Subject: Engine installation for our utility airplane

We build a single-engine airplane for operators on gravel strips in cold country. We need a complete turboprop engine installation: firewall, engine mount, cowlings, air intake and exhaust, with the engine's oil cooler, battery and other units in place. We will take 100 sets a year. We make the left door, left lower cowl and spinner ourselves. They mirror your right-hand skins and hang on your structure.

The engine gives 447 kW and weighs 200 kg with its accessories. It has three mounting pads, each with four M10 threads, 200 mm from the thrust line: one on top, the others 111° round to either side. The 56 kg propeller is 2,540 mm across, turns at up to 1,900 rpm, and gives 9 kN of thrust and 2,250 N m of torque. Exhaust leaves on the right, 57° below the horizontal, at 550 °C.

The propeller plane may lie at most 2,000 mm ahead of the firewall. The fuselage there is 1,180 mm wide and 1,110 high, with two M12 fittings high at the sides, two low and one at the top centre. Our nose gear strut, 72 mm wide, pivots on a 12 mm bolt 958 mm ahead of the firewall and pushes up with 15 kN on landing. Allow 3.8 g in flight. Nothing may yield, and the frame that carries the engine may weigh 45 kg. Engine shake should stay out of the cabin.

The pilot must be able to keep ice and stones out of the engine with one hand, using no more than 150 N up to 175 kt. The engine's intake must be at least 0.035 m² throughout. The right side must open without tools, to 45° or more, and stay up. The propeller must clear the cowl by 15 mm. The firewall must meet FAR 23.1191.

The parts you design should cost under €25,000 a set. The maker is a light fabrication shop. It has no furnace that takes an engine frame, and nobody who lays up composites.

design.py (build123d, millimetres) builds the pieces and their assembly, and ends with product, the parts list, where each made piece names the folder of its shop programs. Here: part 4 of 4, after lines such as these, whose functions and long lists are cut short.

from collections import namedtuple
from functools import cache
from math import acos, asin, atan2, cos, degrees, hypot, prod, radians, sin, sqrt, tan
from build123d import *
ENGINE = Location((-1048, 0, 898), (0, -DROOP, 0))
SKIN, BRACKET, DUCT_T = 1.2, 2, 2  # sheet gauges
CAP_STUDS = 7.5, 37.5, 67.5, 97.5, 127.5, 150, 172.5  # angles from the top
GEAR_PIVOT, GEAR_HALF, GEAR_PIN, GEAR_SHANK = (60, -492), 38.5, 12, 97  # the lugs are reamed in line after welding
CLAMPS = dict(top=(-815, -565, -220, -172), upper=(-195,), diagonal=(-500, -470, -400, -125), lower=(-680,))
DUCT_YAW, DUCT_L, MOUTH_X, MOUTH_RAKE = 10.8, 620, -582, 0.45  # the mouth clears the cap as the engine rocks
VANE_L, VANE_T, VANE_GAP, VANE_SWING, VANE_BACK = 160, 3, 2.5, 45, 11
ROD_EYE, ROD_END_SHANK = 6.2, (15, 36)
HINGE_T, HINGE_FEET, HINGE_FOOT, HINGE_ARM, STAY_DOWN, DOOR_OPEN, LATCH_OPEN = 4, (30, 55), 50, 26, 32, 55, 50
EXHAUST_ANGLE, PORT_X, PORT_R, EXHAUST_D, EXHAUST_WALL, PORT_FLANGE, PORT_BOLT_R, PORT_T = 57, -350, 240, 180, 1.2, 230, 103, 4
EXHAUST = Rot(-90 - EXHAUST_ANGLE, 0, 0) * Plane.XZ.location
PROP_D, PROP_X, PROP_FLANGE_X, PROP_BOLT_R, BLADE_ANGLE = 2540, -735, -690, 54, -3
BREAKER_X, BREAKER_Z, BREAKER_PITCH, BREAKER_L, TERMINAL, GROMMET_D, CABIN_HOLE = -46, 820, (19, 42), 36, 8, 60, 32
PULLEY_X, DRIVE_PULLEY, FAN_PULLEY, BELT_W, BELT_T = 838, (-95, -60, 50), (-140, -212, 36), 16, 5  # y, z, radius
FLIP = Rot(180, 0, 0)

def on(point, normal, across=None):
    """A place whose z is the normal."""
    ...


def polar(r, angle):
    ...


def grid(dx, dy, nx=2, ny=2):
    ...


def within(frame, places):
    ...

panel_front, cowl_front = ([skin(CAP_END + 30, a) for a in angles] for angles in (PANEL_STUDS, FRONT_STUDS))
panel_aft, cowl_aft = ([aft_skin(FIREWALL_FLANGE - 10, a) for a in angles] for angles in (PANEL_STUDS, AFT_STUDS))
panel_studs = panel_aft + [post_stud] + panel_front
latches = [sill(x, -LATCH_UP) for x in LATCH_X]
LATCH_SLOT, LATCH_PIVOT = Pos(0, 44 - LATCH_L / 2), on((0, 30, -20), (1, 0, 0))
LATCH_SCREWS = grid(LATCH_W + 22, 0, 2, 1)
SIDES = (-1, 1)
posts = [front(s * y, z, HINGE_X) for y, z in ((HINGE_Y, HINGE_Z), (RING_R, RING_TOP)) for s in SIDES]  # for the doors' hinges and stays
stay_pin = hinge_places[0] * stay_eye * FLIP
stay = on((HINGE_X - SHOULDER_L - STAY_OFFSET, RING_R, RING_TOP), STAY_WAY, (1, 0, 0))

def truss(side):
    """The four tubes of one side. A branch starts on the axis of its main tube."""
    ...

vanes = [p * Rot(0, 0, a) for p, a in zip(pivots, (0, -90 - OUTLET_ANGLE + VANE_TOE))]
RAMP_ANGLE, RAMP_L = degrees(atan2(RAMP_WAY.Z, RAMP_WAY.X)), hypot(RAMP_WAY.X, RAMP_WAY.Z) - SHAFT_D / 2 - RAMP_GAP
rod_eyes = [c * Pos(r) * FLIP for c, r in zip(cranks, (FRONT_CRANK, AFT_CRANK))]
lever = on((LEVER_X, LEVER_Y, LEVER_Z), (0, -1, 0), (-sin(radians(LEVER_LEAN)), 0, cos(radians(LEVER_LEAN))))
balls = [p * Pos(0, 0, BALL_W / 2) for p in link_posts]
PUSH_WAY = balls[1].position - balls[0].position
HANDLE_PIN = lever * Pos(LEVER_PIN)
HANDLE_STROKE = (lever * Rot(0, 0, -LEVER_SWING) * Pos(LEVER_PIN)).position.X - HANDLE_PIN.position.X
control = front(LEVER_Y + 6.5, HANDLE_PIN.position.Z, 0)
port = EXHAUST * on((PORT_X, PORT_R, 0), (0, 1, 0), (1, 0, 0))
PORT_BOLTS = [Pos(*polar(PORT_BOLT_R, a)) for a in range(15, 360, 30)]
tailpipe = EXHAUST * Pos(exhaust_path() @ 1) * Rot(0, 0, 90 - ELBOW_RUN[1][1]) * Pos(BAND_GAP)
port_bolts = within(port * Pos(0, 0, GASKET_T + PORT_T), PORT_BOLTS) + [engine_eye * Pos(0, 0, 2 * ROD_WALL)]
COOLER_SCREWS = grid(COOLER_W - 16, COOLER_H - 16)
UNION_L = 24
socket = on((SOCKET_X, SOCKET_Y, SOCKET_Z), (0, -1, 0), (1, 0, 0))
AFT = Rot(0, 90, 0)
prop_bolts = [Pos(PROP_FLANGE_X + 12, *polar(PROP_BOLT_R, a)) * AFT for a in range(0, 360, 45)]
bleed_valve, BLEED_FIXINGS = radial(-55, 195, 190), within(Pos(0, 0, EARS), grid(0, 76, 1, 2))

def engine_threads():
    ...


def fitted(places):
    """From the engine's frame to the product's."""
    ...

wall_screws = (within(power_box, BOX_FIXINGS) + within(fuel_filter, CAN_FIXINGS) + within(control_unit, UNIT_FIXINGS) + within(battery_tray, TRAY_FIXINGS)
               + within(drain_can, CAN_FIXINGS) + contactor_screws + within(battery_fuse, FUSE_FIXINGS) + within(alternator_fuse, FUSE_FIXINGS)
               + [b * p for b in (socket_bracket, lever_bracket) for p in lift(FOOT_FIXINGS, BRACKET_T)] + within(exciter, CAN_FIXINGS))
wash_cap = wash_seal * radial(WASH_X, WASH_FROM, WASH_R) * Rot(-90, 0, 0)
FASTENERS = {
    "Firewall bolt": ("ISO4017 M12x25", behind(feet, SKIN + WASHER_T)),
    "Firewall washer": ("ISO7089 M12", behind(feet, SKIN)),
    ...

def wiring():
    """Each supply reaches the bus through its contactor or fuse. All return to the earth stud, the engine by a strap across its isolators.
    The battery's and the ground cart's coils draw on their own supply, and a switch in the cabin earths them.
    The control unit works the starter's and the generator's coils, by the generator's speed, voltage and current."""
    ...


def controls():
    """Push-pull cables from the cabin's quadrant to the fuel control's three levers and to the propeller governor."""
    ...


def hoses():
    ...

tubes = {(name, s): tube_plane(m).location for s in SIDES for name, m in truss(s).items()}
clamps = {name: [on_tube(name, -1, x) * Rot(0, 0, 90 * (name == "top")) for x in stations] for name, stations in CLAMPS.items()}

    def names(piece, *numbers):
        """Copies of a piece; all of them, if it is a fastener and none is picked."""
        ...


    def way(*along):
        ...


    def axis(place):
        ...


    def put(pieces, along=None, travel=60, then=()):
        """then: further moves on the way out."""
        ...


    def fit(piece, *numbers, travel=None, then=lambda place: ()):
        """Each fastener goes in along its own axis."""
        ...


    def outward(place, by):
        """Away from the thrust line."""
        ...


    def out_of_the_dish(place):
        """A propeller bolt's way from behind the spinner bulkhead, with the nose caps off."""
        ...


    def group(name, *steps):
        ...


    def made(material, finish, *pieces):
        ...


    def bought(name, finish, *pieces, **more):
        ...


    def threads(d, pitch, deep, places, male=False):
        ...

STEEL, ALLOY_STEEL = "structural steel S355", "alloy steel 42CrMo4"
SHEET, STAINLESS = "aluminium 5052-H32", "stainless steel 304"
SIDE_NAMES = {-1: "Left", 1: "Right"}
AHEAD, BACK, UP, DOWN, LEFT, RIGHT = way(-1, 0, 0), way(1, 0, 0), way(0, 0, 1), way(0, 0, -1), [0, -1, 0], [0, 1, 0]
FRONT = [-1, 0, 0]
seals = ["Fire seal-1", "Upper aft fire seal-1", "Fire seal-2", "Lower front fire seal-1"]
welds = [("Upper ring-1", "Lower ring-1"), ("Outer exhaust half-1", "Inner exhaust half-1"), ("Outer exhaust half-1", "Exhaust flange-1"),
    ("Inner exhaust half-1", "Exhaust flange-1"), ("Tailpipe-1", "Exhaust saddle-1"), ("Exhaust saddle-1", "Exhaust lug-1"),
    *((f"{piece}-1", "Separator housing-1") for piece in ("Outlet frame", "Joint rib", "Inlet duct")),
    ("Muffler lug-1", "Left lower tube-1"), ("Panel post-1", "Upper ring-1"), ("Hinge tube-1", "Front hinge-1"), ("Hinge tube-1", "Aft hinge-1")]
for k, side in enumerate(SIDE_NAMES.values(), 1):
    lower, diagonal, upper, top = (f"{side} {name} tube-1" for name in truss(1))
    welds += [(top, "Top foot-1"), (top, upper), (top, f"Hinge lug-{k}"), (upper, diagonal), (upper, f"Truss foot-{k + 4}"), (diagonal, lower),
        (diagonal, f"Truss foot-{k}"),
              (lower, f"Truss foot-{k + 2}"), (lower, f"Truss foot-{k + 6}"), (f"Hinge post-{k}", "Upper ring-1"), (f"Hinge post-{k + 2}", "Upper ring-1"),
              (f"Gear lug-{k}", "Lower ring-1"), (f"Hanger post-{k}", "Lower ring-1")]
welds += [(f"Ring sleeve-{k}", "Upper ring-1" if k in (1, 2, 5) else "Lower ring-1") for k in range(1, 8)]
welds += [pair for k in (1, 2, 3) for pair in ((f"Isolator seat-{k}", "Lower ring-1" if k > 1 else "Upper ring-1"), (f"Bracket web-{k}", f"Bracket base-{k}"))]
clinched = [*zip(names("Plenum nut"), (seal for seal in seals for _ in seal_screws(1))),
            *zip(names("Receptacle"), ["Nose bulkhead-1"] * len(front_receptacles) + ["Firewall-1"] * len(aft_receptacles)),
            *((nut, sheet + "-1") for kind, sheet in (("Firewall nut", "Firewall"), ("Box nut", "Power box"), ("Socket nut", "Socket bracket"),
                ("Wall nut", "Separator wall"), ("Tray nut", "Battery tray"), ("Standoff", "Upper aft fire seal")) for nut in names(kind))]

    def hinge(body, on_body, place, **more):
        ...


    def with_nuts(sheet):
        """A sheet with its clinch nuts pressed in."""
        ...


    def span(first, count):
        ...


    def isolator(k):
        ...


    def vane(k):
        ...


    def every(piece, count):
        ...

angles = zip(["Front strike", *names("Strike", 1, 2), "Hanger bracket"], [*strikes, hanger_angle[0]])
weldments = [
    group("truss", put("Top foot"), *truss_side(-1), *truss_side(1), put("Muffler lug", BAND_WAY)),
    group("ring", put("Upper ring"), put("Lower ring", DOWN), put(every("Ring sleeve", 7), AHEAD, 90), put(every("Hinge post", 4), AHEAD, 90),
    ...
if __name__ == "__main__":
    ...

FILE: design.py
    on_the_bench = [
        *(group(f"seal {k + 1}", *with_nuts(seals[k])) for k in (0, 2, 3)),
        group("wash ring", put("Wash ring"), put(every("Wash clamp", 2), BACK, 20), put("Wash cap", axis(ENGINE * wash_cap), 20)),
        group("seal 2", *with_nuts(seals[1]), put("@wash ring", AHEAD, 80), *fit("Wash screw"), put("Wash plug", BACK)),
        group("wall", *with_nuts("Separator wall-1"), put("Vane ramp", LEFT), *fit("Ramp rivet")),
        group("separator", put("@shell"), put("Airfoil", RIGHT), *fit("Airfoil screw"),
              put("Link post-3", RIGHT, 100), *fit("Stop bolt"), *fit("Stop nut", travel=15, then=lambda p: [way(0, 300, 0)]),
              *vane(1), *vane(2),
              put("@wall", way(*polar(-1, -DUCT_YAW - RAMP_ANGLE), 0), 10, [way(0, 80, 0)]), *fit("Duct rivet"), put("Outlet seal", BACK), put("Joint seal", LEFT, 160),
              {"put": ["Inlet boot-1"], "in_place": "wound"}),
        group("power box", *with_nuts("Power box-1"), put(every("Breaker", 6), RIGHT, 30), *fit("Breaker nut", travel=25),
              put("Bus bar", RIGHT, 20), *fit("Bus screw"), put("Box grommet", [0, 0, -1], 20)),
        group("socket", *with_nuts("Socket bracket-1")),
        group("tray", *with_nuts("Battery tray-1")),
        group("cooler", put("Cooler bracket"), put("Oil cooler", AHEAD), *fit("Cooler screw"), {"put": ["Cooler boot-1"], "in_place": "wound"}),
        *(group(f"rod end {k}", put(f"Rod end-{k}, Rod end ball-{k}"), put(f"Jam nut-{k}", PUSH_WAY.normalized() * -s, 20)) for k, s in enumerate(SIDES, 1)),
        group("push rod", put("Push rod"), *(put(f"@rod end {k}", PUSH_WAY.normalized() * s, 20) for k, s in enumerate(SIDES, 1))),
        group("bulkhead", *with_nuts("Nose bulkhead-1")),
        group("centre panel", put("Centre panel"), put(every("Panel stringer", 2), DOWN), *fit("Stringer rivet")),
        group("lower cowl", put("Lower cowl"), *(put(piece, axis(ENGINE * place), 20) for piece, place in angles), *fit("Cowl rivet"),
              put("Keel stringer", UP), *fit("Keel rivet")),
        group("door", put("Right door"), put("@hinges", way(0, -1, -1.5), 200), *fit("Door screw"), *fit("Door nut"))]
    build_up = group(
        "powerplant", put("Engine, Engine shaft, Drive pulley"), *isolator(1), *isolator(2), *isolator(3), put("@ring", BACK, 1000),
        put(every("Isolator cap", 3), AHEAD, 20), *fit("Isolator washer"), *fit("Isolator bolt"), *fit("Isolator nut", travel=20),
        *(put(f"@seal {k}", UP if k < 3 else DOWN, 250) for k in (1, 2, 3, 4)), *fit("Seal bolt", travel=60, then=lambda p: [outward(p, 300)]),
        put("Plenum panel-1", UP, 280), put("Lower plenum panel", DOWN, 280), *fit("Plenum screw"),
        put("@separator", LEFT, 300), *fit("Throat bolt", travel=16.2, then=lambda p: [way(0, 0, 350 if p.position.Z > ENGINE.position.Z else -350)]),
        *fit("Throat nut"), put("Coupling rod", DOWN), *fit("Link pin", 1, 2),
        put("Exhaust gasket", axis(ENGINE * port)), put("@elbow", axis(ENGINE * port)),
        *fit("Port bolt", *span(1, len(PORT_BOLTS)), travel=20, then=lambda p: [(p.position - (ENGINE * port).position) * 0.4]),
        put("Bleed valve", axis(ENGINE * bleed_valve)), *fit("Valve bolt"),
        put("@cooler", RIGHT, 200), put("Starter generator", BACK, 200), put("Alternator, Alternator pulley", BACK, 200), *fit("Accessory bolt"),
        {"put": ["Belt-1"], "in_place": "wound"})  # it is laid on with the alternator swung in, and then tightened
    on_the_firewall = [
        *with_nuts("Firewall-1"), put("Cabin grommet", FRONT, 20),
        put("Control sleeve, Control handle", [1, 0, 0], 200), put("Fuel valve", [1, 0, 0]),
        put(", ".join(["Vacuum valve", every("Union", 2), every("Control gland", 4)]), FRONT), *fit("Bulkhead nut", travel=200),
        *fit("Earth stud"), *fit("Earth nut", travel=35),
        put("Lever bracket", FRONT), put("Lever", LEFT, 20), *fit("Hinge pin", 4), *fit("Pin nut", 2), *fit("Link pin", 3),
        put("Link post-2", LEFT), put("@push rod", LEFT), *fit("Ball bolt", 2), *fit("Ball nut"),
        put("@power box", FRONT, 40, [[0, -400, 0]]), put(every("Contactor", 4) + ", Alternator fuse", FRONT, 200),
        put("Heater muffler, Control unit, Fuel filter, Battery fuse, Drain can, Ignition exciter", FRONT), put("Heater valve", [1, 0, 0]), *fit("Muffler screw"),
        put("@socket", FRONT), put("@tray", FRONT), *fit("Firewall screw", 1, 2, 3, 4, travel=160), *fit("Firewall screw", *span(5, len(wall_screws) - 4)),
        put("Reservoir pad", LEFT), put("Brake reservoir", LEFT), put("Reservoir strap", LEFT, 90), *fit("Box screw", 5, 6),
        put("Ground socket, Ground plug", LEFT), *fit("Socket screw"), put("Drag spring", FRONT)]
    hanging_the_engine = [
        put("@truss", FRONT, 1100), *fit("Firewall washer"), *fit("Firewall bolt"), *fit("Muffler bolt"), *fit("Muffler nut", travel=20),
        *(put(f"{name.title()} clamp-{k + 1}", -Plane(place).y_dir, 45) for name in CLAMPS for k, place in enumerate(clamps[name])),
        put("@powerplant", AHEAD, 1000), *fit("Ring washer"), *fit("Ring bolt"), put(every("Hanger", 2), AHEAD, 20), *fit("Hanger bolt"),
        put("Gear strut", DOWN), put("Gear washer-1, Gear washer-2", AHEAD, 100), *fit("Gear washer", 3, 4), *fit("Gear bolt"), *fit("Gear nut", travel=25),
        put("Link post-1", RIGHT, 40, [way(0, 0, -60), way(0, -400, 0)]), *fit("Ball bolt", 1),
        put("Box cover", FRONT, 26, [[0, 0, -60], [0, -400, 0]]), *fit("Box screw", 1, 2, 3, 4), put("Battery", RIGHT, 400), *fit("Battery screw"),
        put("Exhaust stay", axis(ENGINE * EXHAUST), 20, [way(0, *polar(700, -EXHAUST_ANGLE))]), *fit("Port bolt", len(port_bolts), then=lambda p: [outward(p, 700)])]
    over_the_slot = Vector(-800, 520, 620)  # the latches go in through the exhaust's slot, once the door lies on its strikes
    cowling_up = [
        put("@centre panel", UP), *fit("Cowl stud", *span(1, len(panel_aft) + 1)),
        put("@bulkhead", DOWN, 1, [way(-72, 0, -11), way(-330, 0, 0)]), *fit("Cowl stud", *span(len(panel_aft) + 2, len(panel_front))),
        put("Propeller hub, " + every("Propeller blade", 3), AHEAD, 100),
        *fit("Propeller washer", travel=31, then=out_of_the_dish), *fit("Propeller bolt", travel=31, then=out_of_the_dish),
        put("@lower cowl", RIGHT, 7, [way(-40, 120, -160)]), *fit("Cowl stud", *span(len(panel_studs) + 1, len(cowl_front + cowl_aft))),
        put("Stay tube, Stay rod", RIGHT, 300), *fit("Hinge pin", 2),
        put("@door", RIGHT, 200), *fit("Hinge pin", 1, 3), *fit("Aft hinge pin", then=lambda p: [(0, 0, -60), (0, -800, 0)]), *fit("Pin nut", 1),
        *(put(f"Latch body-{k}, Latch hook-{k}", axis(place * FLIP), 25, [over_the_slot - place.position, (0, -320, -560)]) for k, place in enumerate(fitted(latches), 1)),
        *fit("Latch screw"),
        put("Band clamp", Plane(ENGINE * tailpipe).x_dir, 40, [way(0, *polar(500, -EXHAUST_ANGLE))]),
        put("@tailpipe", Plane(ENGINE * tailpipe).x_dir, 40, [way(0, *polar(500, -EXHAUST_ANGLE))]),
        *fit("Stay bolt", 1), *fit("Stay bolt", 2, then=lambda p: [way(70, 0, 0), way(0, -900, -90)]), *fit("Exhaust nut", travel=20),
        *fit("Stay nut", travel=14, then=lambda p: [way(0, 0, 25), way(0, -130, 0), way(0, -400, -260)]),
        *(put(f"{SIDE_NAMES[s]} nose cap", [0, s, 0], 110, [way(32, s * 160, -40), way(14, s * 240, 0)]) for s in SIDES),  # behind the blades
        *fit("Cowl stud", *span(len(panel_studs + cowl_front + cowl_aft) + 1, 2 * len(CAP_STUDS)))]

    product = {
        "name": "Turboprop engine installation", "yearly": 100, "part_of": "utility airplane", "stands": False,
        "pieces": {
            **made(STEEL, "light grey paint", *(f"{SIDE_NAMES[s]} {name} tube" for name, s in tubes), "Truss foot", "Top foot", "Hinge lug", "Muffler lug",
                "Upper ring", "Lower ring", "Ring sleeve", "Hinge post", "Hanger post", "Panel post", "Gear lug", "Isolator seat", "Bracket web", "Bracket base"),
            **made(ALLOY_STEEL, "light grey paint", "Isolator cap"),
            **made(ALLOY_STEEL, "zinc steel", "Isolator spacer", "Vane shaft"),
            **made(ALLOY_STEEL, "white paint", "Drag spring"),
            **made(STEEL, "zinc steel", "Front bellcrank", "Aft bellcrank", "Link post", "Lever", "Lever bracket", "Socket bracket", "Strike", "Front strike"),
            **made(STEEL, "dark grey paint", "Hanger", "Coupling rod", "Front hinge", "Aft hinge", "Hinge tube"),
            **made("silicone", "black rubber", "Isolator block"),
            **made("silicone", "#8c8c8c rubber", "Joint seal", "Outlet seal", "Reservoir pad"),
            **made(STAINLESS, "stainless steel", "Firewall", "Fire seal", "Upper aft fire seal", "Lower front fire seal", "Wash ring",
                "Outer exhaust half", "Inner exhaust half", "Exhaust flange", "Tailpipe", "Exhaust saddle", "Exhaust lug", "Exhaust stay", "Hanger bracket"),
            **made(SHEET, "#a8a8a8 paint", "Plenum panel", "Lower plenum panel", "Separator wall", "Separator housing", "Inlet duct", "Joint rib", "Outlet frame",
                "Vane", "Vane ramp", "Nose bulkhead", "Cooler bracket", "Battery tray"),
            **made(SHEET, "white paint", "Left nose cap", "Right nose cap", "Centre panel", "Right door", "Lower cowl"),
            **made(SHEET, "#d4d4d4 paint", "Power box", "Box cover"),
            **made(SHEET, "dark grey paint", "Reservoir strap"),
            **made("aluminium 6061-T6", "aluminium", "Airfoil", "Push rod"),
            **made("aluminium 6063-T6", "grey paint", "Panel stringer", "Keel stringer"),
            **made("acetal (POM)", "black plastic", "Pivot block"),
            **made("copper", "copper", "Bus bar"),
            **bought("turboprop engine 447 kW", "#55585c paint", "Engine", "Engine shaft", "Drive pulley"),
            **bought("three-blade feathering propeller 2540", "aluminium", "Propeller hub"),
            **bought("three-blade feathering propeller 2540", "black paint", "Propeller blade"),
            **bought("starter-generator 28 V 200 A", "white paint", "Starter generator", grams=11000),
            **bought("alternator 28 V 75 A with regulator", "aluminium", "Alternator", "Alternator pulley"),
            **bought("baffle seal strip 2 thick, glass-reinforced silicone", "black rubber", "Inlet boot", "Cooler boot", material="silicone"),
            **bought("air-oil cooler 15 kW with thermostatic bypass", "aluminium", "Oil cooler", grams=2500),
            **bought("exhaust gasket, graphite on a steel core", "blackened steel", "Exhaust gasket", grams=60),
            **bought("exhaust band clamp 180", "stainless steel", "Band clamp"),
            **bought("fuel filter with bypass flag and drain", "aluminium", "Fuel filter", grams=900),
            **bought("firewall fuel shut-off valve M16x1.5", "stainless steel", "Fuel valve", grams=400),
            **bought("bleed air regulating and shut-off valve 28 V 20 W", "stainless steel", "Bleed valve", grams=700),
            **bought("cabin heat mixing and firewall shut-off valve", "stainless steel", "Heater valve", grams=600),
            **bought("firewall gland for a push-pull control, M16x1.5", "stainless steel", "Control gland"),
            **bought("ribbed belt", "black rubber", "Belt", material="rubber"),
            **bought("loop clamp 12", "stainless steel", "Wash clamp", flexible=True),
            **bought("flareless elbow 12 with cap", "stainless steel", "Wash plug"),
            **bought("rod end M6", "zinc steel", "Rod end", "Rod end ball"),
            **bought("twist-lock push-pull control with swivel clevis", "zinc steel", "Control sleeve", "Control handle"),
            **bought("flush hook latch, over centre, with adjustable hook", "stainless steel", "Latch body", "Latch hook"),
            **bought("telescopic hold-open rod, self-locking", "stainless steel", "Stay tube", "Stay rod"),
            **bought("contactor 28 V 400 A, 1500 A for starting", "black plastic", "Contactor", grams=350),
            **bought("ignition exciter 28 V 3.5 A, two outlets", "dark grey paint", "Ignition exciter", grams=1100),
            **bought("fuel drain can", "dark grey paint", "Drain can", grams=400),
            **bought("flareless cap 12", "stainless steel", "Wash cap"),
            **bought("circuit breaker 28 V 30 A", "black plastic", "Breaker"),
            **bought("current limiter fuse 32 V 325 A in its covered holder", "black plastic", "Battery fuse", grams=180),
            **bought("current limiter fuse 32 V 80 A in its covered holder", "black plastic", "Alternator fuse", grams=180),
            **bought("bulkhead union M16x1.5", "stainless steel", "Union"),
            **bought(f"grommet {GROMMET_D}", "black rubber", "Box grommet", material="rubber"),
            **bought(f"firewall grommet {CABIN_HOLE}", "black rubber", "Cabin grommet", material="rubber"),
            **bought("brake fluid reservoir", "aluminium", "Brake reservoir", grams=600),
            **bought("generator control unit 28 V", "light grey paint", "Control unit", grams=1000),
            **bought("aircraft battery 24 V 40 Ah in its case", "dark grey paint", "Battery", grams=36000),
            **bought("vacuum ejector with relief valve", "dark grey paint", "Vacuum valve"),
            **bought("ground power socket with plug 28 V", "dark grey plastic", "Ground socket"),
            **bought("ground power socket with plug 28 V", "grey plastic", "Ground plug"),
            **bought("bleed air muffler", "stainless steel", "Heater muffler", grams=2200),
            **bought("nose gear shock strut", "white paint", "Gear strut"),
            **{f"{name.title()} clamp": {"bought": f"cushioned loop clamp {truss(1)[name].d}", "finish": "black rubber", "material": "rubber", "flexible": True}
                for name in CLAMPS},
            **{name: {"bought": size} for name, (size, _) in FASTENERS.items()}},
        # The drag spring runs on to the gear strut and steadies it; both are the airframe's, and end at the cowl
        "mounted": ["Firewall-1", "Drag spring-1"],
        "bodies": {
            # The engine rocks a few millimetres on its isolators, and the blades turn in their hub to set the pitch
            "frame": ["Firewall-1"],
            "propeller": ["Engine shaft-1", "Propeller hub-1", *names("Propeller blade", 1, 2, 3), *names("Propeller bolt"), *names("Propeller washer")],
            "drive pulley": ["Drive pulley-1"],
            "alternator": ["Alternator pulley-1"],
            "front vane": ["Vane-1", "Vane shaft-1", "Front bellcrank-1", "Link pin-1", *names("Cross pin", 1, 2), *names("Vane screw", *span(1, 6)),
                *names("Shaft washer", 1, 2)],
            "aft vane": ["Vane-2", "Vane shaft-2", "Aft bellcrank-1", "Link pin-2", "Link post-1", "Rod end ball-1", "Ball bolt-1", *names("Cross pin", 3, 4),
                *names("Vane screw", *span(7, 6)), *names("Shaft washer", 3, 4)],
            "coupling rod": ["Coupling rod-1"],
            "push rod": ["Push rod-1", "Rod end-1", "Rod end-2", *names("Jam nut")],
            "lever": ["Lever-1", "Link post-2", "Rod end ball-2", "Ball bolt-2", "Ball nut-1"],
            "handle": ["Control handle-1", "Link pin-3"],
            "door": ["Right door-1", "Front hinge-1", "Aft hinge-1", "Hinge tube-1", *names("Latch body", 1, 2, 3), *names("Latch screw"), *names("Door screw"),
                *names("Door nut"), "Hinge pin-3", "Pin nut-1"],
            "plug": ["Ground plug-1"],
            "stay": ["Stay tube-1"],
            "stay rod": ["Stay rod-1"],
            **{f"latch {k}": [f"Latch hook-{k}"] for k in (1, 2, 3)}},
        "joins": [
            *([a, b, "weld"] for a, b in welds),  # TIG
            *([f"Dowel-{k + 1}", f"Bracket web-{k // 2 + 1}", "press"] for k in range(6)),
            *([f"Cross pin-{k + 1}", f"Vane shaft-{k // 2 + 1}", "press"] for k in range(4)),
            *([nut, sheet, "press"] for nut, sheet in clinched),
            # A screw and nut shut each loop clamp; the wash fittings are union nuts on ferrules that bite the tube
            *([f"{name.title()} clamp-{k + 1}", f"Left {name} tube-1", "clamp"] for name, stations in CLAMPS.items() for k in range(len(stations))),
            ["Wash clamp-1", "Wash ring-1", "clamp"], ["Wash clamp-2", "Wash ring-1", "clamp"], ["Wash plug-1", "Wash ring-1", "crimp"],
            ["Wash cap-1", "Wash ring-1", "crimp"],
            *(["Band clamp-1", f"{piece}-1", "clamp"] for piece in ("Outer exhaust half", "Inner exhaust half", "Tailpipe")),
            ["Box grommet-1", "Power box-1", "snap"], ["Cabin grommet-1", "Firewall-1", "snap"],
            ["Joint seal-1", "Separator housing-1", "glue"], ["Joint seal-1", "Inlet duct-1", "glue"],
            ["Outlet seal-1", "Outlet frame-1", "glue"], ["Inlet boot-1", "Inlet duct-1", "glue"], ["Cooler boot-1", "Oil cooler-1", "glue"],
            ["Reservoir pad-1", "Power box-1", "glue"]],  # silicone adhesive
        "joints": [
            hinge("propeller", "frame", ENGINE * Pos(PROP_FLANGE_X) * AFT),
            hinge("drive pulley", "frame", ENGINE * Pos(PULLEY_X, *DRIVE_PULLEY[:2]) * AFT),
            hinge("alternator", "frame", ENGINE * Pos(PULLEY_X, *FAN_PULLEY[:2]) * AFT),
            {"name": "handle", "type": "slide", "on": "frame", "moves": "handle", "at": list(control.position), "axis": [1, 0, 0], "range": [0, HANDLE_STROKE],
                "holds_by": ["Control sleeve-1", "Control handle-1"]},
            hinge("lever", "frame", lever),
            {"name": "push rod", "type": "ball", "on": "lever", "moves": "push rod", "at": list(balls[1].position), "axis": list(PUSH_WAY.normalized())},
            hinge("aft vane", "frame", ENGINE * vanes[1]),
            hinge("front vane", "frame", ENGINE * vanes[0]),
            hinge("coupling rod", "aft vane", ENGINE * rod_eyes[1]),
            hinge("door", "frame", ENGINE * posts[1] * FLIP, range=[0, DOOR_OPEN], holds_by=["Stay tube-1", "Stay rod-1"],
                after={f"latch {k}": LATCH_OPEN for k in (1, 2, 3)}),
            {"name": "plug", "type": "slide", "on": "frame", "moves": "plug", "at": list(socket.position), "axis": [0, 0, -1], "range": [0, 30], "comes_out": True,
                "holds_by": ["Ground socket-1", "Ground plug-1"]},
            hinge("stay", "frame", ENGINE * posts[3]),
            {"name": "stay rod", "type": "slide", "on": "stay", "moves": "stay rod", "at": list((ENGINE * stay).position), "axis": axis(ENGINE * stay)},
            *(hinge(f"latch {k}", "door", ENGINE * place * LATCH_PIVOT * FLIP, range=[0, LATCH_OPEN], holds_by=[f"Latch body-{k}", f"Latch hook-{k}"]) for k,
                place in enumerate(latches, 1))],

        "loops": [
            {"between": ["lever", "handle"], "type": "slot", "at": list(HANDLE_PIN.position), "axis": axis(lever), "along": list(Plane(lever).x_dir)},
            {"between": ["push rod", "aft vane"], "type": "ball", "at": list(balls[0].position), "axis": axis(balls[0])},
            {"between": ["stay rod", "door"], "at": list((ENGINE * stay_pin).position), "axis": AHEAD},
            {"between": ["coupling rod", "front vane"], "at": list((ENGINE * rod_eyes[0]).position), "axis": UP}],
        "couples": [{"follows": "alternator", "drive": "drive pulley", "between": ["Alternator pulley-1", "Drive pulley-1"], "belt": "Belt-1"}],
        "stops": [  # the push rod is rigged so that the aft vane then lies on the outlet frame, or on its post
            {"joint": "handle", "at": end, "between": ["Control handle-1", "Control sleeve-1"]} for end in (0, HANDLE_STROKE)],
        "cables": wiring() + controls() + hoses(),

        "spec": {
            "volts": 28, "hot": {"Outer exhaust half-1": 550, "Inner exhaust half-1": 550, "Tailpipe-1": 550, "Heater muffler-1": 150, "Heater valve-1": 150},
            "loads": [{"on": "Propeller hub-1", "newtons": 9000, "way": AHEAD}, {"joint": "propeller", "newton_metres": 2250},  # thrust and torque
                {"on": "Engine-1", "newtons": 7500, "way": [0, 0, -1]}, {"on": "Propeller hub-1", "newtons": 2100, "way": [0, 0, -1]},  # 3.8 g
                {"on": "Gear strut-1", "newtons": 15000, "way": [0, 0, 1]}],  # landing
            "work": [{"drive": "handle", "by": "hand", "out": "aft vane", "travel": VANE_SWING, "newtons": 26000}]},  # against ram air at top speed
        "order": [*weldments, *on_the_bench, build_up, *on_the_firewall, *hanging_the_engine, *cowling_up],
        "show": [
            {"move": {"propeller": 720, "drive pulley": 1440}, "seconds": 2, "steady": True},
            {"move": {"handle": HANDLE_STROKE}, "seconds": 1},
            {"move": {f"latch {k}": LATCH_OPEN for k in (1, 2, 3)}, "seconds": 0.5},
            {"move": {"door": DOOR_OPEN}, "seconds": 1.5},
            {"move": {"handle": 0, "door": 0}, "seconds": 1.5}],
    }
    product["pieces"]["Engine"] |= {"grams": 160000, "threads": [t for d, deep, places in engine_threads()
        for t in threads(d, {6: 1, 8: 1.25, 10: 1.5}[d], deep, places)]}
    product["pieces"]["Propeller hub"] |= {"grams": 32000, "threads": threads(12, 1.75, 36, prop_bolts)}
    product["pieces"]["Alternator"] |= {"grams": 5500}
    product["pieces"]["Propeller blade"] |= {"grams": 8000}
    product["pieces"]["Latch body"] |= {"threads": threads(5, 0.8, 14, LATCH_SCREWS)}
    product["pieces"]["Breaker"] |= {"threads": threads(10, 0.75, 9, [FLIP], True) + threads(4, 0.7, 10,
        [Pos(0, y, -BREAKER_L) * FLIP for y in (-TERMINAL, TERMINAL)])}
    product["pieces"]["Control sleeve"] |= {"threads": threads(16, 1.5, 16 + SKIN, [Pos(0, 0, 16)], True)}
    product["pieces"]["Control handle"] |= {"threads": threads(5, 0.8, 12, [on((-6, 0, -HANDLE_PIN.position.X), (-1, 0, 0))])}
    product["pieces"]["Vacuum valve"] |= {"threads": threads(16, 1.5, 14, [Pos()], True)}
    product["pieces"]["Rod end"] |= {"threads": threads(6, 1, ROD_END_SHANK[1] - ROD_END_SHANK[0], [Pos(ROD_END_SHANK[1]) * AFT], True)}
    product["pieces"]["Link pin"] |= {"finish": "blackened steel", "threads": threads(5, 0.8, 9.5, [Pos()], True)}
    for pin in ("Hinge pin", "Aft hinge pin"):
        product["pieces"][pin] |= {"finish": "blackened steel", "threads": threads(8, 1.25, 14, [Pos()], True)}
    for pin in ("Dowel", "Cross pin"):
        product["pieces"][pin] |= {"finish": "zinc steel", "material": "spring steel"}
    for fitting in ("Union", "Control gland"):
        product["pieces"][fitting] |= {"threads": threads(16, 1.5, UNION_L, [Pos()], True)}
    product["pieces"]["Fuel valve"] |= {"threads": threads(16, 1.5, UNION_L, [FLIP], True)}
    product["pieces"]["Heater valve"] |= {"threads": threads(5, 0.8, 12, within(FLIP, grid(84, 84)))}
    product["pieces"]["Oil cooler"] |= {"threads": threads(5, 0.8, 15, within(FLIP, COOLER_SCREWS))}
    product["pieces"]["Gear bolt"] |= {"finish": "zinc steel", "threads": threads(12, 1.75, 18, [Pos(0, 0, -GEAR_SHANK)], True)}
    product["pieces"]["Breaker nut"] |= {"finish": "zinc steel", "threads": threads(10, 0.75, 2.5, [FLIP])}
    for nut, d, pitch, metal in (("Exhaust nut", 6, 1, "stainless"), ("Muffler nut", 8, 1.25, "zinc"), ("Isolator nut", 12, 1.75, "zinc")):
        product["pieces"][nut] |= {"finish": f"{metal} steel", "threads": threads(d, pitch, d, [FLIP])}
    for nut in ("Firewall nut", "Plenum nut", "Receptacle", "Standoff"):  # the hardened kind, made for stainless sheet
        product["pieces"][nut] |= {"finish": "stainless steel", "material": "stainless steel 420"}
    for bolt in ("Port bolt", "Stay bolt"):
        product["pieces"][bolt] |= {"finish": "stainless steel"}
    product["pieces"]["Duct rivet"] |= {"finish": "#a8a8a8 paint"}
    for rivet in ("Cowl rivet", "Stringer rivet", "Keel rivet"):
        product["pieces"][rivet] |= {"finish": "white paint"}
    product["pieces"]["Right door"] |= {"inside": "dark grey paint"}
    product["pieces"]["Lower cowl"] |= {"inside": "grey paint"}
